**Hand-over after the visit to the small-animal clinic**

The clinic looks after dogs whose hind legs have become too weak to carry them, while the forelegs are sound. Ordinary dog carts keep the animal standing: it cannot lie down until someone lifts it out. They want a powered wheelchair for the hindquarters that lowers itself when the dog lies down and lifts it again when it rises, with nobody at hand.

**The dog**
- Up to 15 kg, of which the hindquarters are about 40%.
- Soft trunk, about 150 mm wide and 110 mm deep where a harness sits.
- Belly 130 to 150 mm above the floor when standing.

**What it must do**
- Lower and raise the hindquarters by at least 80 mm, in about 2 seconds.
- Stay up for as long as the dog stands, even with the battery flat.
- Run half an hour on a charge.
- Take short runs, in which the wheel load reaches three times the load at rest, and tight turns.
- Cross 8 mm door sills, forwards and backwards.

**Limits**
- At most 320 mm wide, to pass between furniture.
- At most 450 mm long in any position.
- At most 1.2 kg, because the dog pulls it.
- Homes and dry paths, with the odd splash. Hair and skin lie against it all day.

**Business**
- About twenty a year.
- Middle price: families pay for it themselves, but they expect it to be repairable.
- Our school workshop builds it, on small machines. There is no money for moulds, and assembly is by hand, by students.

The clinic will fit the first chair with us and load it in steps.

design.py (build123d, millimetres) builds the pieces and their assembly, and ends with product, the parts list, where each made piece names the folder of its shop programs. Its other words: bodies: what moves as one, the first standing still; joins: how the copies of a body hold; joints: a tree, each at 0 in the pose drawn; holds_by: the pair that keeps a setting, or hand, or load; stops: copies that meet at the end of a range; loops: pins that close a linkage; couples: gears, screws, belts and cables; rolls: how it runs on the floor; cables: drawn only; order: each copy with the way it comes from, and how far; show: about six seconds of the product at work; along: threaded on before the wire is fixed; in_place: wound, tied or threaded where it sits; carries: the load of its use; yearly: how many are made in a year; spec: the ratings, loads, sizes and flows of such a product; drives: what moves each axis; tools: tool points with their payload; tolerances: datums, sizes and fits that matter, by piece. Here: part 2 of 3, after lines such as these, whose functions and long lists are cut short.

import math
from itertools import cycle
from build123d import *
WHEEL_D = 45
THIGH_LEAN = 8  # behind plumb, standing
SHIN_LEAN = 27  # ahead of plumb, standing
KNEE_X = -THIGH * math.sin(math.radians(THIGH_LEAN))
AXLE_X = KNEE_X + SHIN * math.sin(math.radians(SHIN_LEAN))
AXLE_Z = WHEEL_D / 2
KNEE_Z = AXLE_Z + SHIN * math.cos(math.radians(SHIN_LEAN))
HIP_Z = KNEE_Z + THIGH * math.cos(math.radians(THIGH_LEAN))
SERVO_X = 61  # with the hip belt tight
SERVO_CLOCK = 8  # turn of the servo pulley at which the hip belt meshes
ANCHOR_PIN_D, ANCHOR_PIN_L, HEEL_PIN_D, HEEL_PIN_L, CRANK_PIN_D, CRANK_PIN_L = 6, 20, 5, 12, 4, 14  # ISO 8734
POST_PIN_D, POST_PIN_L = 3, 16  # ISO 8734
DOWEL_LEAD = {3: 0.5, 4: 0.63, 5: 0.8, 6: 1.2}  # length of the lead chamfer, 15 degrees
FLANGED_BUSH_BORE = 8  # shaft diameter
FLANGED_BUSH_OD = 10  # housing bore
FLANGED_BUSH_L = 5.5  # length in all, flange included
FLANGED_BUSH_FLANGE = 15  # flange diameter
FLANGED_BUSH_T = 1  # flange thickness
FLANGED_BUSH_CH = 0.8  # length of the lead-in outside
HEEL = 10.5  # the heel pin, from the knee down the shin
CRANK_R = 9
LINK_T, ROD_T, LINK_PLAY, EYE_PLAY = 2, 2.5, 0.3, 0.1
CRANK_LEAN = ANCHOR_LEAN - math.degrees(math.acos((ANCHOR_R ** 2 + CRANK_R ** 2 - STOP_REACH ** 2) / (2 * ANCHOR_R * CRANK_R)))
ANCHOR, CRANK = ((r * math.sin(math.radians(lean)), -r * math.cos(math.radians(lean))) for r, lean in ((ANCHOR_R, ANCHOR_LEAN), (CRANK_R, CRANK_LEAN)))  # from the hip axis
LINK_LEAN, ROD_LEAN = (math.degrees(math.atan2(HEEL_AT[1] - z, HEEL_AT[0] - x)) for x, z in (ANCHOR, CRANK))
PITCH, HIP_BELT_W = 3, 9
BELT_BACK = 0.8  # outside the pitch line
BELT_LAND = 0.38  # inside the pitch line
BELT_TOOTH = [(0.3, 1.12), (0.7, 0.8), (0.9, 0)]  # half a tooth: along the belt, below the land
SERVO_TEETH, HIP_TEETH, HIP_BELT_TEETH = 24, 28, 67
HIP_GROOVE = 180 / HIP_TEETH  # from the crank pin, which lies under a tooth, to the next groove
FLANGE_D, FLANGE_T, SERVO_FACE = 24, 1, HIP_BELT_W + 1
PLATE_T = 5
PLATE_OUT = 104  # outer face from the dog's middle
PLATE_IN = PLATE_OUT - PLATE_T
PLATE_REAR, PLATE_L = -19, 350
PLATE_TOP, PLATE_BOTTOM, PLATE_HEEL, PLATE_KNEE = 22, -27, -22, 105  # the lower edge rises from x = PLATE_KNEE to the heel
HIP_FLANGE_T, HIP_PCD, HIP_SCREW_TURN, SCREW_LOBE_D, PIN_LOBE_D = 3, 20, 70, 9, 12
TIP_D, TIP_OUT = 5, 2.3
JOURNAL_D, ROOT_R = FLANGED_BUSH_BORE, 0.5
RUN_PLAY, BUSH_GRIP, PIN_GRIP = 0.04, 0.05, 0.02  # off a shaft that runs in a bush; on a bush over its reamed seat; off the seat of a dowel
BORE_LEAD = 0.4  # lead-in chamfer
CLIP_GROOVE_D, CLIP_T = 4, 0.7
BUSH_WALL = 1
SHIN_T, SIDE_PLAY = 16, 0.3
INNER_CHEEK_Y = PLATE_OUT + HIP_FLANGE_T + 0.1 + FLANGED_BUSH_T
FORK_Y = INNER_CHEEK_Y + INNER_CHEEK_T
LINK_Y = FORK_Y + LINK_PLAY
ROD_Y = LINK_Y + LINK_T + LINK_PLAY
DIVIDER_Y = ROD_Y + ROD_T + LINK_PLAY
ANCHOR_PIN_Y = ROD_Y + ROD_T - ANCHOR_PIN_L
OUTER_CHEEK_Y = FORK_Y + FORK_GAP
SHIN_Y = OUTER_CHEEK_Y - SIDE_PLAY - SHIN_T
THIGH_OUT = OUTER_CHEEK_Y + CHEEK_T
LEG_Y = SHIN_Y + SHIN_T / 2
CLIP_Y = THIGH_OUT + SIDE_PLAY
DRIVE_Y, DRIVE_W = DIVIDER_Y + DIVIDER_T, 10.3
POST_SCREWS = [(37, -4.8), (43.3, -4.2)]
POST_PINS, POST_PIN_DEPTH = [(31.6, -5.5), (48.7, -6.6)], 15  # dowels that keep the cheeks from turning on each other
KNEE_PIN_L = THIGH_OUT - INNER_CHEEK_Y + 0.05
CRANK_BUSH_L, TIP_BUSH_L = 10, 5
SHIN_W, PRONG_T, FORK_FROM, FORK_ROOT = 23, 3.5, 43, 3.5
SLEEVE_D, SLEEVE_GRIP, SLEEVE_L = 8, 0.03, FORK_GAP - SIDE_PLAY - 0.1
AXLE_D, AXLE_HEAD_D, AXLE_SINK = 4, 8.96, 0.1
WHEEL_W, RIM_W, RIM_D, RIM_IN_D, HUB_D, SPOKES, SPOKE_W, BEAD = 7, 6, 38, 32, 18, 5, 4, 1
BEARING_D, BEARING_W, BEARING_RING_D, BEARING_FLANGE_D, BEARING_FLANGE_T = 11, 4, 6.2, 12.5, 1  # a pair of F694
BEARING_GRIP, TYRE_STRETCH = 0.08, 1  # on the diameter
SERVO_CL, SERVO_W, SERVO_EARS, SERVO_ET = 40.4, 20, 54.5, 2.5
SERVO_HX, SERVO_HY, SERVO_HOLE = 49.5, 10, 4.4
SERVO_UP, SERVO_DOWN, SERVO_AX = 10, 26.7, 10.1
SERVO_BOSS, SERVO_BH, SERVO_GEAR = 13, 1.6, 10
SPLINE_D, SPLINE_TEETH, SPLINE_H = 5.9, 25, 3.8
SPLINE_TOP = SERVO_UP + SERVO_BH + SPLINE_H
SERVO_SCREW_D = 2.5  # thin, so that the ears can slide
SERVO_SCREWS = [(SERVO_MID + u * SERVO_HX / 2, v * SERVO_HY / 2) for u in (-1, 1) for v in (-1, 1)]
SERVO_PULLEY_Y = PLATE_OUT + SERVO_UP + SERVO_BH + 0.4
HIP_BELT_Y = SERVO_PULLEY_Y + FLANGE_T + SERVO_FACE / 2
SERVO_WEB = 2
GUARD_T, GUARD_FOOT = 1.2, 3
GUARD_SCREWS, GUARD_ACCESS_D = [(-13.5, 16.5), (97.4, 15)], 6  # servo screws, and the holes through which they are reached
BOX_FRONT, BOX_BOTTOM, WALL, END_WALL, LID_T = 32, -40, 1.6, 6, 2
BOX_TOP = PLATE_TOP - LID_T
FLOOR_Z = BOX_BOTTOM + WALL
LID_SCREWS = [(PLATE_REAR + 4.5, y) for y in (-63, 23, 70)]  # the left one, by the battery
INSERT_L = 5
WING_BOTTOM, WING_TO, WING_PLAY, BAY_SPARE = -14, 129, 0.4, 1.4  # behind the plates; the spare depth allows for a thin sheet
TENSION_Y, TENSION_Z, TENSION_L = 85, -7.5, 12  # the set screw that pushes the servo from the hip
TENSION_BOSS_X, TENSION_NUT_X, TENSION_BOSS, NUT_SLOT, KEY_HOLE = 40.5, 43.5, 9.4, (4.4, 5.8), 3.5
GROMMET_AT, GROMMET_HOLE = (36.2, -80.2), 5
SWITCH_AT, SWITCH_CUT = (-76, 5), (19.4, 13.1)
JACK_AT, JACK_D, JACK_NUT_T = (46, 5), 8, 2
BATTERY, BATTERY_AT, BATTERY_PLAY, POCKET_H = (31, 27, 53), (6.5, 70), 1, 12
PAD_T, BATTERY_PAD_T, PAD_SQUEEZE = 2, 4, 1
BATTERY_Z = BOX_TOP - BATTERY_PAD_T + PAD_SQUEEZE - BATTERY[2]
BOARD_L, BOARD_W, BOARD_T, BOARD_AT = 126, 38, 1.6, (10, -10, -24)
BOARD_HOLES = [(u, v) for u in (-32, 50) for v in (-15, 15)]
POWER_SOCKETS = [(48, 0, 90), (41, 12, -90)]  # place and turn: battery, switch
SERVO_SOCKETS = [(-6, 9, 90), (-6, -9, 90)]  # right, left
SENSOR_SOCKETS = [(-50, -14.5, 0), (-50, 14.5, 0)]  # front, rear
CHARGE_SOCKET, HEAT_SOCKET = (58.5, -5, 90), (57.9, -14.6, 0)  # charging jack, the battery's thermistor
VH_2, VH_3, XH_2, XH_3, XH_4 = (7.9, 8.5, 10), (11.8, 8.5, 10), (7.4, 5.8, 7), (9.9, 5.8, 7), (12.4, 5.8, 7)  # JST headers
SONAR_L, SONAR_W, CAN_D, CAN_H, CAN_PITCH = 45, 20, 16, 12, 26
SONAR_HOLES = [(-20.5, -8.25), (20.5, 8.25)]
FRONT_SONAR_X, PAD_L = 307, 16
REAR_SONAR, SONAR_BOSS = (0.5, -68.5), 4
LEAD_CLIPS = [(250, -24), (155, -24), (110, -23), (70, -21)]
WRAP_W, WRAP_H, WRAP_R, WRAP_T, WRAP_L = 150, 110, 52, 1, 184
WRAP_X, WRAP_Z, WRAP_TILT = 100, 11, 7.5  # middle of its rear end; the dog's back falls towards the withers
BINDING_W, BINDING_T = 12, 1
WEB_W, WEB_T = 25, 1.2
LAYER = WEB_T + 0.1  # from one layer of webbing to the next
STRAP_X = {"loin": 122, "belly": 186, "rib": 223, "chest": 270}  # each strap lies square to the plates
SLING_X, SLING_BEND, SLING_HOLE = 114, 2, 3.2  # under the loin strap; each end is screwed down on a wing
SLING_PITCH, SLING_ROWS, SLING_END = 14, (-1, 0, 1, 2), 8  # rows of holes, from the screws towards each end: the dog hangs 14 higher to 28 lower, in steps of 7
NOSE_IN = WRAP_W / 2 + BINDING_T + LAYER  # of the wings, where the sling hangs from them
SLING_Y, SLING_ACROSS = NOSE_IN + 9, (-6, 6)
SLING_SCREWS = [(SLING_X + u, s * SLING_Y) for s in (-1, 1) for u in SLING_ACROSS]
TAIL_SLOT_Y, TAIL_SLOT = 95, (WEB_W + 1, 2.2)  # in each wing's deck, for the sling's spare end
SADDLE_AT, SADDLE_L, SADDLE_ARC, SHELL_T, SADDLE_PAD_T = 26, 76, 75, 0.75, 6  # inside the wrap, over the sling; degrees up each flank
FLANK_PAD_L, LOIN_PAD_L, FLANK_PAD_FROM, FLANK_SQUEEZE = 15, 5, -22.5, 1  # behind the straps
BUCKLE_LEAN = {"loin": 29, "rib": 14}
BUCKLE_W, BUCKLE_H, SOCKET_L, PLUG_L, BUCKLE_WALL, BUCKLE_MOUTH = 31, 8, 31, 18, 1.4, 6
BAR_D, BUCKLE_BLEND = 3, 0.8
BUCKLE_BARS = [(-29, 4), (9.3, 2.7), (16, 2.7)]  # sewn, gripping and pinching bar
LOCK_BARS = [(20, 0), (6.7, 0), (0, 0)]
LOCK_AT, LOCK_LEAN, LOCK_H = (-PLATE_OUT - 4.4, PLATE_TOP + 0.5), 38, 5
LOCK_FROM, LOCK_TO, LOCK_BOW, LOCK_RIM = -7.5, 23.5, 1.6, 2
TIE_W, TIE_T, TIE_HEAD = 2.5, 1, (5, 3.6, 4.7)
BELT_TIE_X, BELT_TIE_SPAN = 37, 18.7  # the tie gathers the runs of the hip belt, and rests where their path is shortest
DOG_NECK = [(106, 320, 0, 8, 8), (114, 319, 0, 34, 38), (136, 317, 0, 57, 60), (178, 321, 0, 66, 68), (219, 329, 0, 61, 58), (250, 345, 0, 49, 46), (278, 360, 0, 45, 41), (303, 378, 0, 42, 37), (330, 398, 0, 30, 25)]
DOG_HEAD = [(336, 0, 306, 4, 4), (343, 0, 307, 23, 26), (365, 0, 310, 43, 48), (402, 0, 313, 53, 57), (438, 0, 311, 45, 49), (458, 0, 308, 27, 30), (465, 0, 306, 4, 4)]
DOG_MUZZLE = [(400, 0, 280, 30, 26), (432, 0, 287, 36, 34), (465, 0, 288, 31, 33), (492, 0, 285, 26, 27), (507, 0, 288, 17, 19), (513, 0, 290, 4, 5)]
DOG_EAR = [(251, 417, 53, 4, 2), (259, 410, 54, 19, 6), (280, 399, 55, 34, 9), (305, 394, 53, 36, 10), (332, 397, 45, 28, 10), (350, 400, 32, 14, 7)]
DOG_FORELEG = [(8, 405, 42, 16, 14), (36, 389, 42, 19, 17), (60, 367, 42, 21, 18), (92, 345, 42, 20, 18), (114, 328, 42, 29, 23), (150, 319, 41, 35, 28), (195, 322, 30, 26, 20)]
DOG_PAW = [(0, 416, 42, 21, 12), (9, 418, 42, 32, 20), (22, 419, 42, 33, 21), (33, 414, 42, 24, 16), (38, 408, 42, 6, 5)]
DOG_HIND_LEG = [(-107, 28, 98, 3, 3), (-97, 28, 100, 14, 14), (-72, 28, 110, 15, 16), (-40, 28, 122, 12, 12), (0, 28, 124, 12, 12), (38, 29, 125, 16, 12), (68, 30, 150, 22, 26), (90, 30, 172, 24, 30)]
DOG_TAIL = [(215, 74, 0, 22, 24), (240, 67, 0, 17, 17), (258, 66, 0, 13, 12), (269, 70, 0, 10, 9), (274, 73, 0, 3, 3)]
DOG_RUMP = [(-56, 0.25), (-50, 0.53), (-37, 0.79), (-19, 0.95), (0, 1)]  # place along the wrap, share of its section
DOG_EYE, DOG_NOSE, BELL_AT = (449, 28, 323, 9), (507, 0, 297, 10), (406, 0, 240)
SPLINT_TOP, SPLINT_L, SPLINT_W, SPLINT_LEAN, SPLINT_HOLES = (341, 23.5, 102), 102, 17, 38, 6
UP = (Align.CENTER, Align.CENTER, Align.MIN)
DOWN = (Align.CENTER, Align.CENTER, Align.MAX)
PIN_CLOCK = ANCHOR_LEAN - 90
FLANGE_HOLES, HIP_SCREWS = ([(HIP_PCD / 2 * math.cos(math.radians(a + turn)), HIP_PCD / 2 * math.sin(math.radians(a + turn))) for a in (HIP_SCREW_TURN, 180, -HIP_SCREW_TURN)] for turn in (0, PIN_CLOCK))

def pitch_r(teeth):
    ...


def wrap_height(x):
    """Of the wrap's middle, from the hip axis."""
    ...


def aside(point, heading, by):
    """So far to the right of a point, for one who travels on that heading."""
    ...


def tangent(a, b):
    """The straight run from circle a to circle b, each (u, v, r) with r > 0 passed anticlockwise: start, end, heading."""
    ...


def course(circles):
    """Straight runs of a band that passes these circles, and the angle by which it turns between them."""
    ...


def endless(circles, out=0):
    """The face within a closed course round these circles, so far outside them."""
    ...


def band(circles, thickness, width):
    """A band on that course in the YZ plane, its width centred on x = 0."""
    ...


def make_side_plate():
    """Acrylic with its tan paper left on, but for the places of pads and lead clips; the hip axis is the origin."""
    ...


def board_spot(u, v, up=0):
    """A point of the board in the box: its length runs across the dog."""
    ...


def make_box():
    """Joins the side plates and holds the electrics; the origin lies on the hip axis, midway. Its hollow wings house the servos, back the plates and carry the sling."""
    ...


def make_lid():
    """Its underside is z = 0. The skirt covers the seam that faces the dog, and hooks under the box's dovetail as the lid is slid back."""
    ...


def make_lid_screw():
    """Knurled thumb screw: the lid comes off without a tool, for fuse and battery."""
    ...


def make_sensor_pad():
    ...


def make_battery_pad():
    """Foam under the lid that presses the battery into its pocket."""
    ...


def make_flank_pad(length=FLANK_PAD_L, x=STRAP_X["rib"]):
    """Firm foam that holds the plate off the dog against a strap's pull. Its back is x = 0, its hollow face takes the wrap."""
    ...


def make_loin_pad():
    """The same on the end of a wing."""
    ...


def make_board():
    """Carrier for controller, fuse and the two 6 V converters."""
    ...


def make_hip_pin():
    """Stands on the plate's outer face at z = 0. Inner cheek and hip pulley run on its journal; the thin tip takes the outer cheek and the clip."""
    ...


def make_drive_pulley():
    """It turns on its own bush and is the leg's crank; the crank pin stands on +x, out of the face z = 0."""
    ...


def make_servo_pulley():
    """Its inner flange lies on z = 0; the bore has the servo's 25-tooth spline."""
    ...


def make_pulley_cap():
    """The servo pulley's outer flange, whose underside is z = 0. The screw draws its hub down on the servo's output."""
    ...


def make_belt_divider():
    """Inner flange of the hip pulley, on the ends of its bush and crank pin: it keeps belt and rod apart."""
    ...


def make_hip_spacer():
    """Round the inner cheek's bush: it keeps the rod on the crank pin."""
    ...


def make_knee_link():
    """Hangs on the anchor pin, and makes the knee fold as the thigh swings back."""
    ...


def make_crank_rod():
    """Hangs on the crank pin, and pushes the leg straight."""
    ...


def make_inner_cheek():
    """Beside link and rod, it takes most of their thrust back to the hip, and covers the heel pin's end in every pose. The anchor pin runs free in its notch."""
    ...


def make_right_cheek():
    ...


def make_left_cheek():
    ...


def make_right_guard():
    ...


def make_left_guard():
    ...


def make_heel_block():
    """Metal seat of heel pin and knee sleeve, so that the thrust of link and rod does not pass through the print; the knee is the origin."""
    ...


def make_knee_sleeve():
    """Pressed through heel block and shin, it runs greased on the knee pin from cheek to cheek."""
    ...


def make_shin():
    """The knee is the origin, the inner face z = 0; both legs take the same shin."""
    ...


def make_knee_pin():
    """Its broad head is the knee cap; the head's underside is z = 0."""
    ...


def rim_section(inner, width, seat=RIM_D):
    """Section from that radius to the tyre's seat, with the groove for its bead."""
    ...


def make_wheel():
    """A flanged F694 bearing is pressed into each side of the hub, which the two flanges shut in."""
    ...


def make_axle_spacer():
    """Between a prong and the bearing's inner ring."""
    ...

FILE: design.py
# ======== Harness: courses lie in the YZ plane, with the origin at hip height for straps and sling, in the wrap's middle for wrap, binding and saddle

def sleeve_course(width, height, radius):
    """Once round the dog, from a seam on its left flank."""
    y, z = width / 2 - radius, height / 2 - radius
    return [(width / 2, 0.2, 0), (y, z, radius), (-y, z, radius), (-y, -z, radius), (y, -z, radius), (width / 2, -0.2, 0)]


WRAP_COURSE = sleeve_course(WRAP_W - WRAP_T, WRAP_H - WRAP_T, WRAP_R - WRAP_T / 2)
BINDING_COURSE = sleeve_course(WRAP_W + BINDING_T, WRAP_H + BINDING_T, WRAP_R + BINDING_T / 2)
BAR_R = (BAR_D + WEB_T) / 2 + 0.02


def ring(name, layer=0):
    """What a strap passes, anticlockwise from the back: wrap, right plate, wrap, left plate, wrap."""
    tilt = math.radians(WRAP_TILT)
    r = WRAP_R / math.cos(tilt) + WEB_T / 2 + layer * LAYER - 0.1
    y, z = WRAP_W / 2 - WRAP_R, (WRAP_H / 2 - WRAP_R) / math.cos(tilt)
    top, bottom = (wrap_height(STRAP_X[name] + way * WEB_W / 2) - way * z for way in (-1, 1))
    top += BINDING_T * (name == "loin")
    inset, bend = WEB_T / math.sqrt(2), 1.5 * WEB_T + layer * LAYER
    right = [(-y, top, r), (inset - PLATE_OUT, PLATE_TOP - inset, bend), (inset - PLATE_OUT, PLATE_BOTTOM + inset, bend), (-y, bottom, r)]
    return right + [(-u, v, w) for u, v, w in right[::-1]]


def back(circles):
    return [(u, v, -r) for u, v, r in circles[::-1]]


def along(a, b, distance, right=0):
    """The point so far along the run from a to b, and so far to its right."""
    (u, v), _, heading = tangent(a, b)
    return *aside((u + distance * math.cos(heading), v + distance * math.sin(heading)), heading, right), 0


def fastener(name):
    """Origin and lean of the strap's buckle, which lies on the wrap, or of its ladder lock, on the plate's edge."""
    if name not in BUCKLE_LEAN:
        return *LOCK_AT, LOCK_LEAN
    (u, v, r), lean = ring(name)[0], math.radians(BUCKLE_LEAN[name])
    shift, r = (SOCKET_L - PLUG_L) / 2, r - WEB_T / 2 + 0.4
    return u - r * math.sin(lean) + shift * math.cos(lean), v + r * math.cos(lean) + shift * math.sin(lean), BUCKLE_LEAN[name]


def bars(name, senses):
    u, v, lean = fastener(name)
    c, s = math.cos(math.radians(lean)), math.sin(math.radians(lean))
    return [(u + a * c - b * s, v + a * s + b * c, sense * BAR_R) for (a, b), sense in zip(BUCKLE_BARS if name in BUCKLE_LEAN else LOCK_BARS, senses)]


def strap_course(name):
    """From the sewn end round dog and plates, through the adjuster, and back over itself as the tail."""
    first, second = ring(name), ring(name, 1)
    sewn, grip, pinch = bars(name, (1, -1, 1) if name in BUCKLE_LEAN else (1, 1, -1))
    lap = first[1:] if name in BUCKLE_LEAN else back(first[1:] + first[:1])
    stitch = (*along(sewn, lap[0], 10, -LAYER - 4)[:2], -4)
    if name in BUCKLE_LEAN:
        head = [along(sewn, lap[0], 30, -LAYER), stitch, sewn, *lap, grip, pinch]
    else:
        head = [second[0], stitch, sewn, *lap, grip, second[1]]
    if name == "loin":
        return head + back(second[3:]) + [along(*back(second[2:4]), 62)]
    if name == "rib":
        return head + back(second[1:]) + [along(*back([sewn, first[1]]), 44, -7)]
    if name == "chest":
        return [along(*back([second[7], second[0]]), 20)] + head + [along(*second[1:3], 24)]
    u, v, r = second[0]
    flap = [(u - 16, v + r + 4, 0), (u + 2, v + r - 15, -24), (u + 14, v + r + 4.3, -4.3)]
    return flap + head + [second[2], along(*second[2:4], 45, 7)]


def sling_course():
    """From its spare end in the right wing over that wing's deck, plumb down past the flank, round the belly, and so up to the left wing."""
    y, bend = WRAP_W / 2 - WRAP_R, SLING_BEND + WEB_T / 2
    r = NOSE_IN - WEB_T / 2 - y
    belly = wrap_height(SLING_X + WEB_W / 2) - WRAP_H / 2 / math.cos(math.radians(WRAP_TILT)) + 0.1
    tail = SLING_ROWS[-1] * SLING_PITCH + SLING_END - (TAIL_SLOT_Y + 0.5 - SLING_BEND - SLING_Y) - bend * math.pi / 2
    right = [(-TAIL_SLOT_Y - 0.5 - WEB_T / 2, BOX_TOP - SLING_BEND - tail, 0), (SLING_BEND - TAIL_SLOT_Y - 0.5, BOX_TOP - SLING_BEND, -bend),
             (-NOSE_IN - SLING_BEND, BOX_TOP - SLING_BEND, -bend), (-y, belly + r - WEB_T / 2, r)]
    return right + [(-u, v, w) for u, v, w in right[::-1]]


def sling_rows():
    """From each end of the sling to its rows of holes."""
    return [SLING_END + (SLING_ROWS[-1] - row) * SLING_PITCH for row in SLING_ROWS]


def make_sling():
    """Webbing that carries the saddle; its holes are cut hot, which seals them."""
    runs, turns = course(circles := sling_course())
    starts = [0]
    for run, circle, turn in zip(runs, circles[1:], turns):
        starts.append(starts[-1] + math.dist(*run[:2]) + turn * circle[2])
    with BuildPart() as sling:
        add(band(circles, WEB_T, WEB_W))
        for inset in sling_rows():
            k = sum(start < inset for start in starts) - 1
            (y, z, _), heading = along(*circles[k:k + 2], inset - starts[k]), runs[k][2]
            with Locations(*[Plane((x, s * y, z), z_dir=(0, -s * math.sin(heading), math.cos(heading))) for s in (-1, 1) for x in SLING_ACROSS]):
                Cylinder(SLING_HOLE / 2, 2 * WEB_T, mode=Mode.SUBTRACT)
    return sling.part


def saddle_course(inset):
    """Under the belly and up both flanks, so far inside the wrap."""
    y, z, r = WRAP_W / 2 - WRAP_R, WRAP_R - WRAP_H / 2, WRAP_R - WRAP_T - inset
    heading = math.radians(SADDLE_ARC)
    u, v = aside((y + math.cos(heading), z + math.sin(heading)), heading, r)
    return [(-u, v, 0), (-y, z, r), (y, z, r), (u, v, 0)]


SHELL_COURSE, SADDLE_PAD_COURSE = saddle_course(SHELL_T / 2), saddle_course(SHELL_T + SADDLE_PAD_T / 2)


def make_saddle_shell():
    """Stiffener that spreads the sling's pull over the whole pad."""
    return band(SHELL_COURSE, SHELL_T, SADDLE_L)


def make_saddle_pad():
    """Closed-cell foam; the rated dog lies on it with 6 kPa."""
    return band(SADDLE_PAD_COURSE, SADDLE_PAD_T, SADDLE_L)


def make_wrap():
    return band(WRAP_COURSE, WRAP_T, WRAP_L)


def make_binding():
    return band(BINDING_COURSE, BINDING_T, BINDING_W)


def make_loin_strap():
    return band(strap_course("loin"), WEB_T, WEB_W)


def make_belly_strap():
    return band(strap_course("belly"), WEB_T, WEB_W)


def make_rib_strap():
    return band(strap_course("rib"), WEB_T, WEB_W)


def make_chest_strap():
    return band(strap_course("chest"), WEB_T, WEB_W)


# ======== Bought units

def make_servo_case():
    """The ears' underside is z = 0, the output's axis is z, the longer end points to -x."""
    mid = SERVO_AX - SERVO_CL / 2
    with BuildPart() as case:
        with Locations((mid, 0, -SERVO_DOWN)):
            Box(SERVO_CL, SERVO_W, SERVO_UP + SERVO_DOWN, align=UP)
        fillet(case.edges().filter_by(Axis.Z), 1)
        with BuildSketch(Plane.XY.offset(-3), Plane.XY.offset(6 - SERVO_DOWN)):  # seams between lid, middle and floor
            with Locations((mid, 0)):
                Rectangle(SERVO_CL + 1, SERVO_W + 1)
                RectangleRounded(SERVO_CL - 0.5, SERVO_W - 0.5, 1, mode=Mode.SUBTRACT)
        extrude(amount=0.25, mode=Mode.SUBTRACT)
        with BuildSketch():
            with Locations((mid, 0)):
                RectangleRounded(SERVO_EARS, SERVO_W, 1.6)
                with GridLocations(SERVO_HX, SERVO_HY, 2, 2):
                    Circle(SERVO_HOLE / 2, mode=Mode.SUBTRACT)
                with GridLocations(SERVO_EARS, SERVO_HY, 2, 2):  # the holes are open to the ears' ends
                    Rectangle(SERVO_EARS - SERVO_HX, 2.4, mode=Mode.SUBTRACT)
        extrude(amount=SERVO_ET)
        with BuildSketch(Plane.XZ):  # ribs on the ears
            with Locations((mid, SERVO_ET)):
                Trapezoid(SERVO_EARS - 2, 2.5, 22, align=(Align.CENTER, Align.MIN))
        extrude(amount=0.7, both=True)
        with BuildSketch(Plane.XY.offset(SERVO_UP)):
            Circle(SERVO_BOSS / 2)
            with Locations((-8, 0)):
                Circle(SERVO_GEAR / 2)
        extrude(amount=SERVO_BH)
        with Locations((0, 0, SERVO_UP + SERVO_BH)):
            Cylinder(SPLINE_D / 2 + 0.05, 2, align=DOWN, mode=Mode.SUBTRACT)
        with BuildSketch(Plane.XY.offset(SERVO_UP)):  # recess for the label
            with Locations((-20.5, 0)):
                RectangleRounded(10, 17, 0.5)
        extrude(amount=-0.3, mode=Mode.SUBTRACT)
        with Locations((SERVO_AX, 0, 4 - SERVO_DOWN)):  # grommet of the lead
            Box(3, 3.6, 3)
    return case.part


def spline_outline(play):
    with BuildSketch() as outline:
        Circle(SPLINE_D / 2 + play)
        with PolarLocations(SPLINE_D / 2, SPLINE_TEETH):
            Rectangle(0.6 - 2 * play, 0.3 - 2 * play, mode=Mode.SUBTRACT)
    return outline.sketch


def make_servo_output():
    with BuildPart() as output:
        with Locations((0, 0, SERVO_UP + SERVO_BH)):
            Cylinder(SPLINE_D / 2, 2, align=DOWN)
        with BuildSketch(Plane.XY.offset(SERVO_UP + SERVO_BH)):
            add(spline_outline(0))
        extrude(amount=SPLINE_H)
        with Locations((0, 0, SPLINE_TOP)):
            Cylinder(3 / 2, SPLINE_H + 1.2, align=DOWN, mode=Mode.SUBTRACT)
    return output.part


def belt_spot(circles, s, out):
    """So far along a belt's pitch line, anticlockwise from where it leaves the first circle, and so far outside it."""
    runs, turns = course(circles + circles[:2])
    for ((u, v), end, heading), circle, turn in cycle(zip(runs, circles[1:] + circles[:1], turns)):
        if s < (run := math.dist((u, v), end)):
            return aside((u + s * math.cos(heading), v + s * math.sin(heading)), heading, out)
        if (s := s - run) < turn * circle[2]:
            return aside(circle, heading + s / circle[2], circle[2] + out)
        s -= turn * circle[2]


def make_belt(circles, teeth, groove, width):
    """Endless, round the hip pulley at the origin, which has a groove at that angle."""
    first = (math.radians(groove + 90) - tangent(*circles[:2])[2]) * circles[0][2] % PITCH + PITCH
    tooth = [(-u, v) for u, v in BELT_TOOTH[::-1]] + BELT_TOOTH
    with BuildPart() as belt:
        with BuildSketch():
            add(endless(circles, BELT_BACK))
            Polygon(*[belt_spot(circles, first + k * PITCH + u, 0.02 - BELT_LAND - v) for k in range(teeth) for u, v in tooth], align=None, mode=Mode.SUBTRACT)
        extrude(amount=width / 2, both=True)
    return belt.part


HIP_BELT_COURSE = [(0, 0, pitch_r(HIP_TEETH)), (BELT_TIE_X, BELT_BACK - BELT_TIE_SPAN / 2 - 6, -6), (SERVO_X, 0, pitch_r(SERVO_TEETH)), (BELT_TIE_X, BELT_TIE_SPAN / 2 - BELT_BACK + 6, -6)]


def make_tyre():
    """With its free bore, which the rim stretches."""
    with BuildPart() as tyre:
        with BuildSketch(Plane.XZ) as section:
            Polygon(*rim_section(WHEEL_D / 2, WHEEL_W, RIM_D - TYRE_STRETCH)[::-1], align=None)
            fillet(section.vertices().group_by(Axis.X)[-1], 2)
        revolve(axis=Axis.Z)
    return tyre.part


def make_ring(bore, outside, length):
    """Bushes, washers and bearing rings."""
    with BuildPart() as part:
        Cylinder(outside / 2, length, align=UP)
        Hole(bore / 2)
    return part.part


def make_flanged_bush_bush():
    with BuildPart() as bush:
        with Locations((0, 0, FLANGED_BUSH_T - FLANGED_BUSH_L)):
            Cylinder(FLANGED_BUSH_OD / 2, FLANGED_BUSH_L, align=(Align.CENTER, Align.CENTER, Align.MIN))
        chamfer(bush.edges().filter_by(GeomType.CIRCLE).sort_by(Axis.Z)[0], FLANGED_BUSH_CH, FLANGED_BUSH_CH * math.tan(math.radians(30)), reference=bush.faces().filter_by(GeomType.CYLINDER)[0])
        Cylinder(FLANGED_BUSH_FLANGE / 2, FLANGED_BUSH_T, align=(Align.CENTER, Align.CENTER, Align.MIN))
        Cylinder(FLANGED_BUSH_BORE / 2, 3 * FLANGED_BUSH_L, mode=Mode.SUBTRACT)
        rims = bush.edges().filter_by(GeomType.CIRCLE)
        chamfer(rims.group_by(Axis.Z)[-1].sort_by(SortBy.RADIUS)[0], 0.3 * FLANGED_BUSH_T)
        fillet(rims.group_by(Axis.Z)[-1].sort_by(SortBy.RADIUS)[-1], 0.2 * FLANGED_BUSH_T)
    return bush.part


def make_outer_ring():
    """With its shields; the flange is on top."""
    with BuildPart() as ring:
        Cylinder(BEARING_D / 2, BEARING_W, align=UP)
        with Locations((0, 0, BEARING_W)):
            Cylinder(BEARING_FLANGE_D / 2, BEARING_FLANGE_T, align=DOWN)
        Hole((BEARING_RING_D + 0.1) / 2)
    return ring.part


def make_grommet():
    """The panel's outer face is z = 0."""
    with BuildPart() as grommet:
        Cylinder(GROMMET_HOLE / 2, WALL, align=UP)
        with Locations((0, 0, -1.5), (0, 0, WALL)):
            Cylinder(GROMMET_HOLE / 2 + 1.5, 1.5, align=UP)
        Hole(2.5 / 2)
    return grommet.part


def make_jack():
    """For a 5.5 x 2.1 plug; the rim's underside is z = 0."""
    with BuildPart() as jack:
        Cylinder(10 / 2, 2, align=UP)
        Cylinder(JACK_D / 2, 8, align=DOWN)
        Cylinder(6.5 / 2, 13, align=DOWN)
        with BuildSketch(Plane.XY.offset(2)):
            Circle(5.6 / 2)
            Circle(2 / 2, mode=Mode.SUBTRACT)
        extrude(amount=-10, mode=Mode.SUBTRACT)
    return jack.part


def make_sonar():
    """The board's back is z = 0, the cans point to +z and the four pins to +y."""
    with BuildPart() as sonar:
        with BuildSketch():
            RectangleRounded(SONAR_L, SONAR_W, 1)
            with Locations(*SONAR_HOLES):
                Circle(2 / 2, mode=Mode.SUBTRACT)
        extrude(amount=BOARD_T)
        with Locations((0, -2.5, 0)):  # chips
            Box(9, 9, 1.5, align=DOWN)
        with Locations((0, SONAR_W / 2 - 1.5, 0)):  # angled header
            Box(10.2, 2.5, 2.6, align=DOWN)
        with Locations((0, SONAR_W / 2 + 2.5, -1.3)):
            with GridLocations(2.54, 0, 4, 1):
                Box(0.64, 6, 0.64)
    return sonar.part


def make_sonar_cans():
    """The two transducers and the crystal between them."""
    with BuildPart() as cans:
        with Locations((0, 0, BOARD_T)):
            with GridLocations(CAN_PITCH, 0, 2, 1):
                Cylinder(CAN_D / 2, CAN_H, align=UP)
        chamfer(cans.edges().filter_by(GeomType.CIRCLE).group_by(Axis.Z)[-1], 0.5)
        with Locations((0, 0, BOARD_T + CAN_H)):
            with GridLocations(CAN_PITCH, 0, 2, 1):
                Cylinder(CAN_D / 2 - 1.7, 1, align=DOWN, mode=Mode.SUBTRACT)
        with BuildSketch(Plane.XY.offset(BOARD_T)):
            with Locations((0, -7)):
                SlotOverall(10.5, 4)
            Rectangle(CAN_PITCH, 1)
            with Locations((0, -3)):
                Rectangle(1, 6)
        extrude(amount=0.2)
        with BuildSketch(Plane.XY.offset(BOARD_T)):
            with Locations((0, -7)):
                SlotOverall(10.5, 4)
        extrude(amount=3.5)
    return cans.part


def make_sonar_plug():
    with BuildPart() as plug:
        with Locations((0, SONAR_W / 2 + 4.5, -1.3)):
            Box(10.2, 9, 2.6)
        with Locations((0, SONAR_W / 2 + 2.5, -1.3)):
            with GridLocations(2.54, 0, 4, 1):
                Box(0.6, 6.4, 0.6, mode=Mode.SUBTRACT)  # the contacts grip 0.64 mm pins
    return plug.part


def make_socket(length, width, height):
    """Keyed header."""
    with BuildPart() as socket:
        Box(length, width, height, align=UP)
        with Locations((0, 0, 2)):
            Box(length - 1.6, width - 1.6, height, align=UP, mode=Mode.SUBTRACT)
        with Locations((0, width / 2, 2)):
            Box(2, 2, height, align=UP, mode=Mode.SUBTRACT)
    return socket.part


def make_plug(length, width, height):
    with BuildPart() as plug:
        with Locations((0, 0, 2)):
            Box(length - 1.56, width - 1.56, height + 1, align=UP)  # 0.04 tight in its header
        with Locations((0, width / 2 - 0.8, 2)):
            Box(1.8, 1.6, height + 1, align=UP)
    return plug.part


def make_battery():
    with BuildPart() as pack:
        Box(*BATTERY, align=UP)
        fillet(pack.edges().filter_by(Axis.Z), 2)
    return pack.part


def make_switch_housing():
    """The rim's underside is z = 0; the rocker tips along x."""
    with BuildPart() as housing:
        Box(21, 15, 2, align=UP)
        fillet(housing.edges().filter_by(Axis.Z), 1)
        chamfer(housing.faces().sort_by(Axis.Z)[-1].edges(), 0.5)
        Box(18.9, 12.7, 12.5, align=DOWN)
        with BuildSketch(Plane.XZ):  # snap wedges
            Polygon((9.4, 0.8 - WALL), (10.15, -0.9 - WALL), (9.4, -8), align=None)
            mirror(about=Plane.YZ)
        extrude(amount=2.9, both=True)
        with Locations((0, 0, -4.6)):
            Box(16.9, 11.3, 10, align=UP, mode=Mode.SUBTRACT)
        with Locations((0, 0, 1)):
            Cylinder(0.65, 12.2, rotation=(90, 0, 0), mode=Mode.SUBTRACT)
        with Locations((0, 0, -12.5), (7, 0, -12.5)):  # 4.8 mm tabs
            Box(0.8, 4.8, 7.5, align=DOWN)
    return housing.part


def make_switch_rocker():
    """Level, about its pivot."""
    with BuildPart() as rocker:
        with BuildSketch(Plane.XZ):
            Circle(8.3)
            Polygon((0, 1.3), (8.3, 2.8), (8.3, -2), (-8.3, -2), (-8.3, 2.8), align=None, mode=Mode.INTERSECT)
        extrude(amount=5.5, both=True)
        Cylinder(0.6, 12.1, rotation=(90, 0, 0))
    return rocker.part


def strap_bars(places):
    with BuildSketch(Plane.XZ) as rounds:
        with Locations(*places):
            Circle(BAR_D / 2)
    return rounds.sketch


def make_buckle_socket():
    """Side-release buckle for 25 mm webbing: its back is z = 0, the halves meet at x = 0."""
    deep = SOCKET_L - 9
    with BuildPart() as socket:
        with BuildSketch():
            with Locations((-SOCKET_L / 2, 0)):
                RectangleRounded(SOCKET_L, BUCKLE_W, 2)
            with Locations((-13, 0)):  # bays for the fingers
                with GridLocations(0, 1.24 * BUCKLE_W, 1, 2):
                    Ellipse(6.8, 8.4, mode=Mode.SUBTRACT)
        extrude(amount=BUCKLE_H)
        with BuildSketch(Plane.XZ):
            Polygon((0, 0), (0, BUCKLE_H), (-16, BUCKLE_H), (-SOCKET_L, BUCKLE_H - 2), (-SOCKET_L, 2), (-16, 0), align=None)
        extrude(amount=BUCKLE_W, both=True, mode=Mode.INTERSECT)
        fillet([edge for edge in socket.edges() if abs(edge.center().Y) > BUCKLE_W / 3 and abs(edge.tangent_at(0.5).Z) < 0.5], BUCKLE_BLEND)
        with Locations((-deep / 2, 0, BUCKLE_H / 2)):
            Box(deep, BUCKLE_W - 5, BUCKLE_H - 2 * BUCKLE_WALL, mode=Mode.SUBTRACT)
        with Locations((-BUCKLE_MOUTH - 7, 0, BUCKLE_H / 2)):
            Box(14, BUCKLE_W + 1, BUCKLE_H - 2 * BUCKLE_WALL, mode=Mode.SUBTRACT)
        with Locations((-SOCKET_L, 0)):
            Box(14, WEB_W + 1, 3 * BUCKLE_H, mode=Mode.SUBTRACT)
        extrude(strap_bars(BUCKLE_BARS[:1]), amount=WEB_W / 2 + 1, both=True)
    return socket.part


def make_buckle_plug():
    arm, tip = BUCKLE_W / 2 - 2.7, SOCKET_L - 10
    with BuildPart() as plug:
        with BuildSketch(Plane.XY.offset(BUCKLE_WALL + 0.1)):
            Polygon((1, arm - 2.8), (1, arm), (-BUCKLE_MOUTH - 0.1, arm), (-BUCKLE_MOUTH - 0.1, BUCKLE_W / 2), (-14, BUCKLE_W / 2 - 1), (-tip, 7.5), (-tip, 5.3), (-14, arm - 2.8), align=None)
            mirror(about=Plane.XZ)
            with Locations((-8, 0)):
                Rectangle(18, 3.7)
        extrude(amount=BUCKLE_H - 2 * BUCKLE_WALL - 0.2)
        with BuildSketch(Plane.XZ):
            Polygon((0.1, 0), (4, 0), (PLUG_L, 0.8), (PLUG_L, BUCKLE_H - 2.5), (4, BUCKLE_H), (0.1, BUCKLE_H), align=None)
        extrude(amount=BUCKLE_W / 2, both=True)
        fillet(plug.edges().group_by(Axis.X)[-1].filter_by(Axis.Z), 2)
        fillet([edge for edge in plug.edges() if edge.center().X > 1 and abs(edge.center().Y) > BUCKLE_W / 3 and abs(edge.tangent_at(0.5).Z) < 0.5], BUCKLE_BLEND)
        with Locations((PLUG_L, 0)):
            Box(2 * (PLUG_L - 4.5), WEB_W + 1, 3 * BUCKLE_H, mode=Mode.SUBTRACT)
        extrude(strap_bars(BUCKLE_BARS[1:]), amount=WEB_W / 2 + 1, both=True)
    return plug.part


def make_ladder_lock():
    """For 25 mm webbing; the pinching bar is the origin, with the lifting tab behind it. Its rails are bowed, and run on round the tab as a rim."""
    middle = (LOCK_FROM + LOCK_TO) / 2
    with BuildPart() as lock:
        with BuildSketch(Plane.XZ):
            with BuildLine() as spine:
                ThreePointArc((LOCK_FROM - 1, LOCK_BOW), (middle, -0.3), (LOCK_TO + 1, LOCK_BOW))
            SlotArc(spine.wire(), LOCK_H)
        extrude(amount=BUCKLE_W, both=True)
        with BuildSketch():
            with Locations((middle, 0)):
                RectangleRounded(LOCK_TO - LOCK_FROM, BUCKLE_W + 1, 5)
        extrude(amount=2 * LOCK_H, both=True, mode=Mode.INTERSECT)
        fillet([edge for face in lock.faces().sort_by(SortBy.AREA)[-2:] for edge in face.edges()], 1.2)
        with Locations((-1, 0, 0)):
            Box(30, WEB_W + 1, 3 * LOCK_H, align=(Align.MIN, Align.CENTER, Align.CENTER), mode=Mode.SUBTRACT)
        with Locations((-8, 0, -0.2)):
            Box(20, WEB_W + 1, LOCK_H, align=DOWN, mode=Mode.SUBTRACT)
        with BuildSketch(Plane.XY.offset(1.5)):  # thumb hollow in the tab
            with Locations((LOCK_FROM + LOCK_RIM, 0)):
                RectangleRounded(12, WEB_W + 1, 3, align=(Align.MIN, Align.CENTER))
        extrude(amount=LOCK_H, mode=Mode.SUBTRACT)
        extrude(strap_bars(LOCK_BARS), amount=WEB_W / 2 + 1, both=True)
    return lock.part


def make_tie(length, width):
    """Cable tie drawn round a flat bundle, its tail cut short."""
    with BuildPart() as tie:
        with BuildSketch():
            RectangleRounded(length + 2 * TIE_T, width + 2 * TIE_T, TIE_T + 0.2)
            Rectangle(length, width, mode=Mode.SUBTRACT)
        extrude(amount=TIE_W / 2, both=True)
        with Locations((length / 2 - 1, (width + TIE_HEAD[1]) / 2 + 0.3, 0)):
            Box(*TIE_HEAD)
        with Locations((length / 2 - 1, width / 2 + TIE_HEAD[1] + 1.5, 0)):
            Box(TIE_T, 4, TIE_W)
    return tie.part


def make_lead_clip():
    """Self-adhesive, for a 3 mm lead along x."""
    with BuildPart() as clip:
        Box(10, 6, 1, align=UP)
        with Locations((0, 0, 2.5)):
            Cylinder(2.5, 6, rotation=(0, 90, 0))
            Cylinder(1.5, 6, rotation=(0, 90, 0), mode=Mode.SUBTRACT)
        with Locations((0, 0, 2.5)):
            Box(6, 2, 4, align=UP, mode=Mode.SUBTRACT)
    return clip.part


# ======== Standard fasteners

def make_screw(d, length, head_d, head_h, key, sunk=False):
    """Button, pan or countersunk head, with a hexagon socket or (key 0) a cross recess."""
    r, top = d / 2, 0 if sunk else head_h
    with BuildPart() as screw:
        with BuildSketch(Plane.XZ):
            with BuildLine():
                if sunk:
                    Polyline((r, -head_h), (head_d / 2, 0), (0, 0))
                else:
                    Polyline((r, 0), (head_d / 2, 0), (head_d / 2, head_h * 0.2))
                    RadiusArc((head_d / 2, head_h * 0.2), (head_d / 4, head_h), -head_d / 2)
                    Line((head_d / 4, head_h), (0, head_h))
                Polyline((0, top), (0, -length), (r - 0.3, -length), (r, 0.3 - length), (r, -head_h if sunk else 0))
            make_face()
        revolve(axis=Axis.Z)
        with BuildSketch(Plane.XY.offset(top)):
            if key:
                RegularPolygon(key / 2, 6, major_radius=False)
            else:
                Rectangle(0.8 * d, 0.2 * d)
                Rectangle(0.2 * d, 0.8 * d)
        extrude(amount=-0.65 * head_h, mode=Mode.SUBTRACT)
    return screw.part


def make_lock_nut():
    with BuildPart() as nut:
        with BuildSketch():
            RegularPolygon(5.5 / 2, 6, major_radius=False)
        extrude(amount=2.4)
        Cylinder(2.6, 4, align=UP)
        Hole(3 / 2)
    return nut.part


def make_jack_nut():
    with BuildPart() as nut:
        with BuildSketch():
            RegularPolygon(11 / 2, 6, major_radius=False)
        extrude(amount=JACK_NUT_T)
        Hole(JACK_D / 2)
    return nut.part


def make_dowel(d, length):
    """Its lead stands on z = 0."""
    with BuildPart() as pin:
        with Locations((0, 0, DOWEL_LEAD[d])):
            Cylinder(d / 2, length - DOWEL_LEAD[d], align=UP)
        fillet(pin.edges().sort_by(Axis.Z)[-1], 0.08 * d)  # the end that is struck
        Cone(d / 2 - DOWEL_LEAD[d] * math.tan(math.radians(15)), d / 2, DOWEL_LEAD[d], align=UP)
    return pin.part


def make_set_screw(d, length, key):
    """Flat point; the socket's face is z = 0."""
    with BuildPart() as screw:
        Cylinder(d / 2, length, align=DOWN)
        chamfer(screw.edges().sort_by(Axis.Z)[0], 0.12 * d)
        with BuildSketch():
            RegularPolygon(key / 2, 6, major_radius=False)
        extrude(amount=-2, mode=Mode.SUBTRACT)
    return screw.part


def make_insert(d, length):
    with BuildPart() as insert:
        Cylinder((d + 1) / 2, length, align=DOWN)
        Hole(d / 2)
    return insert.part


def make_e_clip():
    with BuildPart() as clip:
        with BuildSketch():
            Circle(9 / 2)
            Circle(CLIP_GROOVE_D / 2, mode=Mode.SUBTRACT)
            Polygon((0, -1.65), (1.2, -1.65), (5, -2.6), (5, 2.6), (1.2, 1.65), (0, 1.65), align=None, mode=Mode.SUBTRACT)
        extrude(amount=CLIP_T)
    return clip.part


# ======== Display props

WRAP_PLACE = Pos(WRAP_X, 0, HIP_Z + WRAP_Z) * Rot(0, WRAP_TILT, 0)
WRAP_END = Plane(WRAP_PLACE * Plane.YZ.location)


def limb(rows, plane, side=1):
    """Smooth body through ellipses; plane is YZ for rows along x, or XY for rows along z."""
    with BuildPart() as part:
        for place, u, v, a, b in rows:
            with BuildSketch(plane.offset(place)):
                with Locations((side * u, v) if plane == Plane.YZ else (u, side * v)):
                    Ellipse(a, b)
        loft()
    return part.part


def trunk(rows):
    with BuildPart() as part:
        for place, share in rows:
            with BuildSketch(WRAP_END.offset(place)):
                RectangleRounded(*[share * (size - n * WRAP_T) for size, n in ((WRAP_W, 2), (WRAP_H, 2), (WRAP_R, 1))])
        loft()
    return part.part


def make_splint():
    """Perforated strip that stiffens the plush dog's left foreleg."""
    with BuildPart() as splint:
        with BuildSketch():
            with Locations((SPLINT_L / 2, 0)):
                RectangleRounded(SPLINT_L, SPLINT_W, 1)
                with GridLocations(SPLINT_L / (SPLINT_HOLES + 0.5), 0, SPLINT_HOLES, 1):
                    Circle(2.8, mode=Mode.SUBTRACT)
        extrude(amount=1)
    return splint.part


def make_bell():
    with BuildPart() as bell:
        Sphere(5.5)
        with Locations((0, 0, 8)):
            Torus(2.8, 0.6, rotation=(90, 0, 0))
    return bell.part

def make_dog():
    """The plush dog that wears the wheelchair; wrap and saddle squeeze its trunk."""
    with BuildPart() as sleeve:
        with BuildSketch(WRAP_END):
            Rectangle(2 * WRAP_W, 2 * WRAP_H)
            RectangleRounded(WRAP_W - 2 * WRAP_T - 2, WRAP_H - 2 * WRAP_T - 2, WRAP_R - WRAP_T - 1, mode=Mode.SUBTRACT)
        extrude(amount=WRAP_L + 0.5)
    with BuildPart() as dog:
        add(limb(DOG_NECK, Plane.XY))
        add([limb(DOG_FORELEG, Plane.XY, side) for side in (-1, 1)])
        add(sleeve.part, mode=Mode.SUBTRACT)
        add(trunk([(0, 1), (WRAP_L + 1, 1)]))
        add(trunk([(WRAP_L + 1, 1), (WRAP_L + 22, 0.96), (WRAP_L + 45, 0.7)]))
        add(trunk(DOG_RUMP))
        add(limb(DOG_TAIL, Plane.XY))
        add(limb(DOG_HEAD, Plane.YZ))
        add(limb(DOG_MUZZLE, Plane.YZ))
        for side in (-1, 1):
            add(limb(DOG_PAW, Plane.XY, side))
            add(limb(DOG_EAR, Plane.XY, side))
            add(limb(DOG_HIND_LEG, Plane.YZ, side))
        for x, y, z, r in (DOG_EYE, DOG_NOSE):
            with Locations(*{(x, -y, z), (x, y, z)}):
                Sphere(r, rotation=(0, 0, 90))
        with Locations(WRAP_PLACE * Pos(SADDLE_AT, 0, 0)):
            add(band(saddle_course(0), 2 * (SHELL_T + SADDLE_PAD_T), SADDLE_L), mode=Mode.SUBTRACT)
    return dog.part


if __name__ == "__main__":
    def side(s, x=0, z=HIP_Z, y=0, lean=0):
        """Frame on the right (s = -1) or left (s = 1) side, z outward, x turned up from straight ahead by lean."""
        return Plane((x, s * y, z), (math.cos(math.radians(lean)), 0, math.sin(math.radians(lean))), (0, s, 0)).location

    SIDES = (-1, 1)
    flip = Rot(180, 0, 0)
    hip = Pos(0, 0, HIP_Z)
    thigh = lambda s, y: side(s, y=y, lean=-90 - THIGH_LEAN)
    crank = lambda s, y: side(s, y=y, lean=CRANK_LEAN - 90)
    knee = lambda s, y: side(s, KNEE_X, KNEE_Z, y, SHIN_LEAN - 90)
    axle = lambda s, y: side(s, AXLE_X, AXLE_Z, y, -15)
    servo = lambda s, y: side(s, SERVO_X, y=y, lean=180)
    shaft = lambda s, y: side(s, SERVO_X, y=y, lean=SERVO_CLOCK)
    on_plate = lambda s, spots, y: [side(s, x, HIP_Z + z, y) for x, z in spots]
    on_thigh = lambda s, spot, y: thigh(s, y) * Pos(spot[0], -s * spot[1])
    tension = lambda s, x, way: Plane((x, s * TENSION_Y, HIP_Z + TENSION_Z), (0, 0, 1), (way, 0, 0)).location
    on_board = lambda u, v, turn=0: hip * Pos(*board_spot(u, v, BOARD_T)) * Rot(0, 0, 90 + turn)
    on_strap = lambda name: hip * Pos(STRAP_X[name], *fastener(name)[:2]) * Rot(fastener(name)[2], 0, 0) * Rot(0, 0, 90)
    front_sonar = Plane((FRONT_SONAR_X, -PLATE_OUT + PLATE_T / 2, HIP_Z + PLATE_BOTTOM - PAD_T), (-1, 0, 0), (0, 0, -1)).location
    rear_sonar = Plane((*REAR_SONAR, HIP_Z + FLOOR_Z + SONAR_BOSS + BOARD_T), (0, 1, 0), (0, 0, -1)).location
    switch = Plane((PLATE_REAR, SWITCH_AT[0], HIP_Z + SWITCH_AT[1]), (0, 0, 1), (-1, 0, 0)).location
    jack = Plane((PLATE_REAR, JACK_AT[0], HIP_Z + JACK_AT[1]), (0, 0, 1), (-1, 0, 0)).location
    on_flank = lambda s, x, length: Plane((x + s * length / 2, s * PLATE_IN, HIP_Z), (0, -s, 0), (-s, 0, 0)).location

    def strap_tie(name, a, b, distance, way):
        """Round a strap and the layer on its right (way = 1) or left, the head on that side."""
        u, v, _ = along(a, b, distance, way * LAYER / 2)
        return hip * Pos(STRAP_X[name], u, v) * Rot(math.degrees(tangent(a, b)[2]) - way * 90, 0, 0)

    plate, pin, case, output, servo_pulley, cap = make_side_plate(), make_hip_pin(), make_servo_case(), make_servo_output(), make_servo_pulley(), make_pulley_cap()
    inner, drive, divider, link, shin, knee_pin = make_inner_cheek(), make_drive_pulley(), make_belt_divider(), make_knee_link(), make_shin(), make_knee_pin()
    wheel, tyre, spacer, flanged_bush, e_clip = make_wheel(), make_tyre(), make_axle_spacer(), make_flanged_bush_bush(), make_e_clip()
    rod, hip_spacer, block, sleeve, flank_pad, loin_pad = make_crank_rod(), make_hip_spacer(), make_heel_block(), make_knee_sleeve(), make_flank_pad(), make_loin_pad()
    anchor_pin, heel_pin, crank_pin = make_dowel(ANCHOR_PIN_D, ANCHOR_PIN_L), make_dowel(HEEL_PIN_D, HEEL_PIN_L), make_dowel(CRANK_PIN_D, CRANK_PIN_L)
    post_pin = make_dowel(POST_PIN_D, POST_PIN_L)
    hip_belt = make_belt(HIP_BELT_COURSE, HIP_BELT_TEETH, CRANK_LEAN - 90 + HIP_GROOVE, HIP_BELT_W)
    crank_bush, tip_bush = (make_ring(d, d + 2 * BUSH_WALL + BUSH_GRIP, length) for d, length in ((JOURNAL_D, CRANK_BUSH_L), (TIP_D, TIP_BUSH_L)))
    inner_ring, outer_ring = make_ring(AXLE_D, BEARING_RING_D, BEARING_W), make_outer_ring()
    insert, axle_insert, washer, large_washer, nut = make_insert(3, INSERT_L), make_insert(AXLE_D, PRONG_T), make_ring(2.7, 6, 0.5), make_ring(3.2, 9, 0.8), make_lock_nut()
    short_screw, servo_screw, tension_screw = make_screw(3, 6, 5.7, 1.65, 2), make_screw(SERVO_SCREW_D, 14, 4.8, 2.07, 0), make_set_screw(3, TENSION_L, 1.5)
    hip_screw, axle_screw = make_screw(3, 20, 6.72, 1.86, 2, True), make_screw(AXLE_D, 16, AXLE_HEAD_D, 2.48, 2.5, True)
    board_screw, sonar_screw, lid_screw = make_screw(2.9, 9.5, 5.6, 2.2, 0), make_screw(1.8, 6, 3.4, 1.5, 0), make_lid_screw()
    sonar, cans, sonar_plug, pad, lead_clip = make_sonar(), make_sonar_cans(), make_sonar_plug(), make_sensor_pad(), make_lead_clip()
    power_socket, servo_socket, sensor_socket = (make_socket(*size) for size in (VH_2, VH_3, XH_4))
    power_plug, servo_plug, sensor_plug = (make_plug(*size) for size in (VH_2, VH_3, XH_4))
    buckle_socket, buckle_plug, lock, binding = make_buckle_socket(), make_buckle_plug(), make_ladder_lock(), make_binding()
    tie = make_tie(WEB_W, WEB_T + LAYER)
    belt_tie = make_tie(BELT_TIE_SPAN, HIP_BELT_W + 0.1)

    assembly = Compound(children=[
        hip * make_box(),  # Box-1
        hip * Pos(0, 0, BOX_TOP) * make_lid(),  # Lid-1
        *[hip * Pos(x, y, PLATE_TOP) * lid_screw for x, y in LID_SCREWS],  # Lid screw
        *[hip * Pos(x, y, BOX_TOP) * insert for x, y in LID_SCREWS],  # Insert
        *[hip * Pos(x, y, BOX_TOP) * insert for x, y in SLING_SCREWS],  # Insert
        *[side(-1, y=y) * plate for y in (PLATE_IN, -PLATE_OUT)],  # Side plate
        *[side(s, y=PLATE_OUT, lean=PIN_CLOCK) * pin for s in SIDES],  # Hip pin
        *[place * anchor_pin for s in SIDES for place in on_plate(s, [ANCHOR], ANCHOR_PIN_Y)],  # Anchor pin
        *[place * hip_screw for s in SIDES for place in on_plate(s, HIP_SCREWS, PLATE_OUT + HIP_FLANGE_T - 0.09)],  # Hip screw
        *[place * flip * large_washer for s in SIDES for place in on_plate(s, HIP_SCREWS, PLATE_IN - END_WALL)],  # Hip washer
        *[place * flip * nut for s in SIDES for place in on_plate(s, HIP_SCREWS, PLATE_IN - END_WALL - 0.8)],  # Lock nut
        *[servo(s, PLATE_OUT) * case for s in SIDES],  # Servo case
        *[shaft(s, PLATE_OUT) * output for s in SIDES],  # Servo output
        *[place * servo_screw for s in SIDES for place in on_plate(s, SERVO_SCREWS, PLATE_OUT + SERVO_ET + 0.5)],  # Servo screw
        *[place * washer for s in SIDES for place in on_plate(s, SERVO_SCREWS, PLATE_OUT + SERVO_ET)],  # Washer
        *[tension(s, TENSION_NUT_X, 1) * nut for s in SIDES],  # Tension nut
        *[tension(s, SERVO_X - SERVO_AX - TENSION_L, -1) * tension_screw for s in SIDES],  # Tension screw
        *[shaft(s, SERVO_PULLEY_Y) * servo_pulley for s in SIDES],  # Servo pulley
        *[shaft(s, SERVO_PULLEY_Y + FLANGE_T + SERVO_FACE) * cap for s in SIDES],  # Pulley cap
        *[servo(s, PLATE_OUT + SPLINE_TOP + SERVO_WEB) * short_screw for s in SIDES],  # Pulley screw
        *[side(-1, y=-s * HIP_BELT_Y) * hip_belt for s in SIDES],  # Hip belt
        *[Plane((BELT_TIE_X, s * HIP_BELT_Y, HIP_Z), (0, 0, -1), (s, 0, 0)) * belt_tie for s in SIDES],  # Belt tie
        *[thigh(s, INNER_CHEEK_Y) * flip * flanged_bush for s in SIDES],  # Flanged bush
        *[thigh(-1, y) * inner for y in (INNER_CHEEK_Y, -FORK_Y)],  # Inner cheek
        thigh(-1, OUTER_CHEEK_Y) * make_right_cheek(),  # Right cheek-1
        thigh(1, OUTER_CHEEK_Y) * make_left_cheek(),  # Left cheek-1
        side(-1, y=PLATE_OUT) * make_right_guard(),  # Right guard-1
        side(1, y=PLATE_OUT) * make_left_guard(),  # Left guard-1
        *[place * servo_screw for s in SIDES for place in on_plate(s, GUARD_SCREWS, PLATE_OUT + GUARD_FOOT)],  # Guard screw
        *[on_thigh(s, spot, FORK_Y) * flip * insert for s in SIDES for spot in POST_SCREWS],  # Insert
        *[on_thigh(s, spot, INNER_CHEEK_Y) * flip * short_screw for s in SIDES for spot in POST_SCREWS],  # Cheek screw
        *[on_thigh(s, spot, INNER_CHEEK_Y + POST_PIN_L) * flip * post_pin for s in SIDES for spot in POST_PINS],  # Post pin
        *[thigh(s, THIGH_OUT - BORE_LEAD - TIP_BUSH_L) * tip_bush for s in SIDES],  # Tip bush
        *[thigh(s, FORK_Y) * hip_spacer for s in SIDES],  # Hip spacer
        *[crank(s, DRIVE_Y) * drive for s in SIDES],  # Drive pulley
        *[crank(s, DIVIDER_Y + 0.1) * crank_bush for s in SIDES],  # Crank bush
        *[crank(s, ROD_Y + CRANK_PIN_L) * Pos(CRANK_R, 0) * flip * crank_pin for s in SIDES],  # Crank pin
        *[crank(s, DIVIDER_Y) * divider for s in SIDES],  # Belt divider
        *[side(-1, CRANK[0], HIP_Z + CRANK[1], y, ROD_LEAN) * rod for y in (ROD_Y, -ROD_Y - ROD_T)],  # Crank rod
        *[side(s, y=CLIP_Y, lean=-90) * e_clip for s in SIDES],  # Hip clip
        *[side(-1, ANCHOR[0], HIP_Z + ANCHOR[1], y, LINK_LEAN) * link for y in (LINK_Y, -LINK_Y - LINK_T)],  # Knee link
        *[knee(s, THIGH_OUT) * knee_pin for s in SIDES],  # Knee pin
        *[knee(s, THIGH_OUT - KNEE_PIN_L) * flip * large_washer for s in SIDES],  # Knee washer
        *[knee(s, THIGH_OUT - KNEE_PIN_L - 0.8) * flip * short_screw for s in SIDES],  # Knee screw
        *[knee(s, SHIN_Y) * shin for s in SIDES],  # Shin
        *[knee(s, DIVIDER_Y) * block for s in SIDES],  # Heel block
        *[knee(s, SHIN_Y + SHIN_T - SLEEVE_L) * sleeve for s in SIDES],  # Knee sleeve
        *[knee(s, LINK_Y + HEEL_PIN_L) * Pos(HEEL, 0) * flip * heel_pin for s in SIDES],  # Heel pin
        *[axle(s, SHIN_Y) * flip * axle_insert for s in SIDES],  # Axle insert
        *[axle(s, SHIN_Y + SHIN_T - AXLE_SINK) * axle_screw for s in SIDES],  # Axle
        *[axle(s, y) * spacer for s in SIDES for y in (SHIN_Y + PRONG_T, LEG_Y + BEARING_W)],  # Axle spacer
        *[axle(s, LEG_Y) * way * inner_ring for s in SIDES for way in (flip, Pos())],  # Bearing inner ring
        *[axle(s, LEG_Y) * way * outer_ring for s in SIDES for way in (flip, Pos())],  # Bearing outer ring
        *[axle(s, LEG_Y) * wheel for s in SIDES],  # Wheel
        *[axle(s, LEG_Y) * tyre for s in SIDES],  # Tyre
        on_board(0, 0) * Pos(0, 0, -BOARD_T) * make_board(),  # Board-1
        *[on_board(u, v) * board_screw for u, v in BOARD_HOLES],  # Board screw
        *[on_board(*spot) * power_socket for spot in POWER_SOCKETS],  # Power socket
        *[on_board(*spot) * power_plug for spot in POWER_SOCKETS],  # Power plug
        *[on_board(*spot) * servo_socket for spot in SERVO_SOCKETS],  # Servo socket
        *[on_board(*spot) * servo_plug for spot in SERVO_SOCKETS],  # Servo plug
        *[on_board(*spot) * sensor_socket for spot in SENSOR_SOCKETS],  # Sensor socket
        *[on_board(*spot) * sensor_plug for spot in SENSOR_SOCKETS],  # Sensor plug
        on_board(*CHARGE_SOCKET) * make_socket(*XH_3),  # Charge socket-1
        on_board(*CHARGE_SOCKET) * make_plug(*XH_3),  # Charge plug-1
        on_board(*HEAT_SOCKET) * make_socket(*XH_2),  # Thermistor socket-1
        on_board(*HEAT_SOCKET) * make_plug(*XH_2),  # Thermistor plug-1
        jack * make_jack(),  # Charging jack-1
        jack * Pos(0, 0, -WALL) * flip * make_jack_nut(),  # Jack nut-1
        hip * Pos(*GROMMET_AT, WING_BOTTOM) * make_grommet(),  # Grommet-1
        hip * Pos(*BATTERY_AT, BATTERY_Z) * make_battery(),  # Battery-1
        hip * Pos(*BATTERY_AT, BOX_TOP) * flip * make_battery_pad(),  # Battery pad-1
        switch * make_switch_housing(),  # Switch housing-1
        switch * Pos(0, 0, 1) * Rot(0, 10, 0) * make_switch_rocker(),  # Switch rocker-1
        *[place * sonar for place in (front_sonar, rear_sonar)],  # Sonar board
        *[place * cans for place in (front_sonar, rear_sonar)],  # Sonar cans
        *[place * sonar_plug for place in (front_sonar, rear_sonar)],  # Sonar plug
        *[rear_sonar * Pos(u, v) * flip * sonar_screw for u, v in SONAR_HOLES],  # Sonar screw
        *[front_sonar * Pos(s * (SONAR_L - PAD_L) / 2, 0) * flip * pad for s in SIDES],  # Sensor pad
        *[side(1, x, HIP_Z + z, -PLATE_IN) * lead_clip for x, z in LEAD_CLIPS],  # Lead clip
        *[on_flank(s, STRAP_X[name], FLANK_PAD_L) * flank_pad for s in SIDES for name in ("belly", "rib", "chest")],  # Flank pad
        *[on_flank(s, WING_TO + LOIN_PAD_L / 2, LOIN_PAD_L) * loin_pad for s in SIDES],  # Loin pad
        hip * Pos(SLING_X, 0, 0) * make_sling(),  # Sling-1
        *[hip * Pos(x, y, BOX_TOP + WEB_T) * large_washer for x, y in SLING_SCREWS],  # Sling washer
        *[hip * Pos(x, y, BOX_TOP + WEB_T + 0.8) * short_screw for x, y in SLING_SCREWS],  # Sling screw
        WRAP_PLACE * Pos(WRAP_L / 2, 0, 0) * make_wrap(),  # Wrap-1
        WRAP_PLACE * Pos(SADDLE_AT, 0, 0) * make_saddle_shell(),  # Saddle shell-1
        WRAP_PLACE * Pos(SADDLE_AT, 0, 0) * make_saddle_pad(),  # Saddle pad-1
        *[WRAP_PLACE * Pos(x, 0, 0) * binding for x in (BINDING_W / 2, WRAP_L - BINDING_W / 2)],  # Binding
        hip * Pos(STRAP_X["loin"], 0, 0) * make_loin_strap(),  # Loin strap-1
        hip * Pos(STRAP_X["belly"], 0, 0) * make_belly_strap(),  # Belly strap-1
        hip * Pos(STRAP_X["rib"], 0, 0) * make_rib_strap(),  # Rib strap-1
        hip * Pos(STRAP_X["chest"], 0, 0) * make_chest_strap(),  # Chest strap-1
        *[on_strap(name) * buckle_socket for name in ("loin", "rib")],  # Buckle socket
        *[on_strap(name) * buckle_plug for name in ("loin", "rib")],  # Buckle plug
        *[on_strap(name) * lock for name in ("belly", "chest")],  # Ladder lock
        strap_tie("loin", *ring("loin")[2:4], 14, 1) * tie,  # Strap tie-1
        strap_tie("rib", *ring("rib")[1:3], 15, 1) * tie,  # Strap tie-2
        strap_tie("chest", *strap_course("chest")[3:5], 30, -1) * tie,  # Strap tie-3
        make_dog(),  # Dog-1
        side(-1, SPLINT_TOP[0], SPLINT_TOP[2], -SPLINT_TOP[1], SPLINT_LEAN - 90) * make_splint(),  # Splint-1
        Pos(BELL_AT) * make_bell(),  # Bell-1
    ])

SERVO_NAME = "hobby servo standard 65 g, digital, 270 deg, 3.2 N m at 7.4 V, 2.6 N m and 3.2 A at 6 V"
SONAR_NAME = "ultrasonic distance sensor module HC-SR04, 5 V 15 mA"
SWITCH_NAME = "on-off rocker switch KCD1, 1-pole, 10 A"
BEARING_NAME = "flanged ball bearing F694ZZ, 4 x 11 x 4, flange 12.5"
BUCKLE_NAME = "side-release buckle 25 mm, acetal, black"
BLACK, GREY, WHITE = "#26282c plastic", "#b4b8c0 plastic", "#f4f4f2 plastic"


def made(folder, material, finish, **more):
    return {"folder": folder, "material": material, "finish": finish, **more}


def bought(name, material, finish, grams, **more):
    return {"bought": name, "material": material, "finish": finish, "grams": grams, **more}


def thread(male, d, pitch, start, end):
    return [{"male": male, "d": d, "pitch": pitch, "from": [0, 0, start], "to": [0, 0, end]}]


def copies(name, *numbers):
    return [f"{name}-{n}" for n in numbers]


def pair(name, n):
    """The two copies of a piece on leg n."""
    return copies(name, 2 * n - 1, 2 * n)


def three(name, n):
    return copies(name, *range(3 * n - 2, 3 * n + 1))


def four(name, n):
    return copies(name, *range(4 * n - 3, 4 * n + 1))


def put(names, way, travel=40):
    return {"put": names, "from": way, "travel": travel}
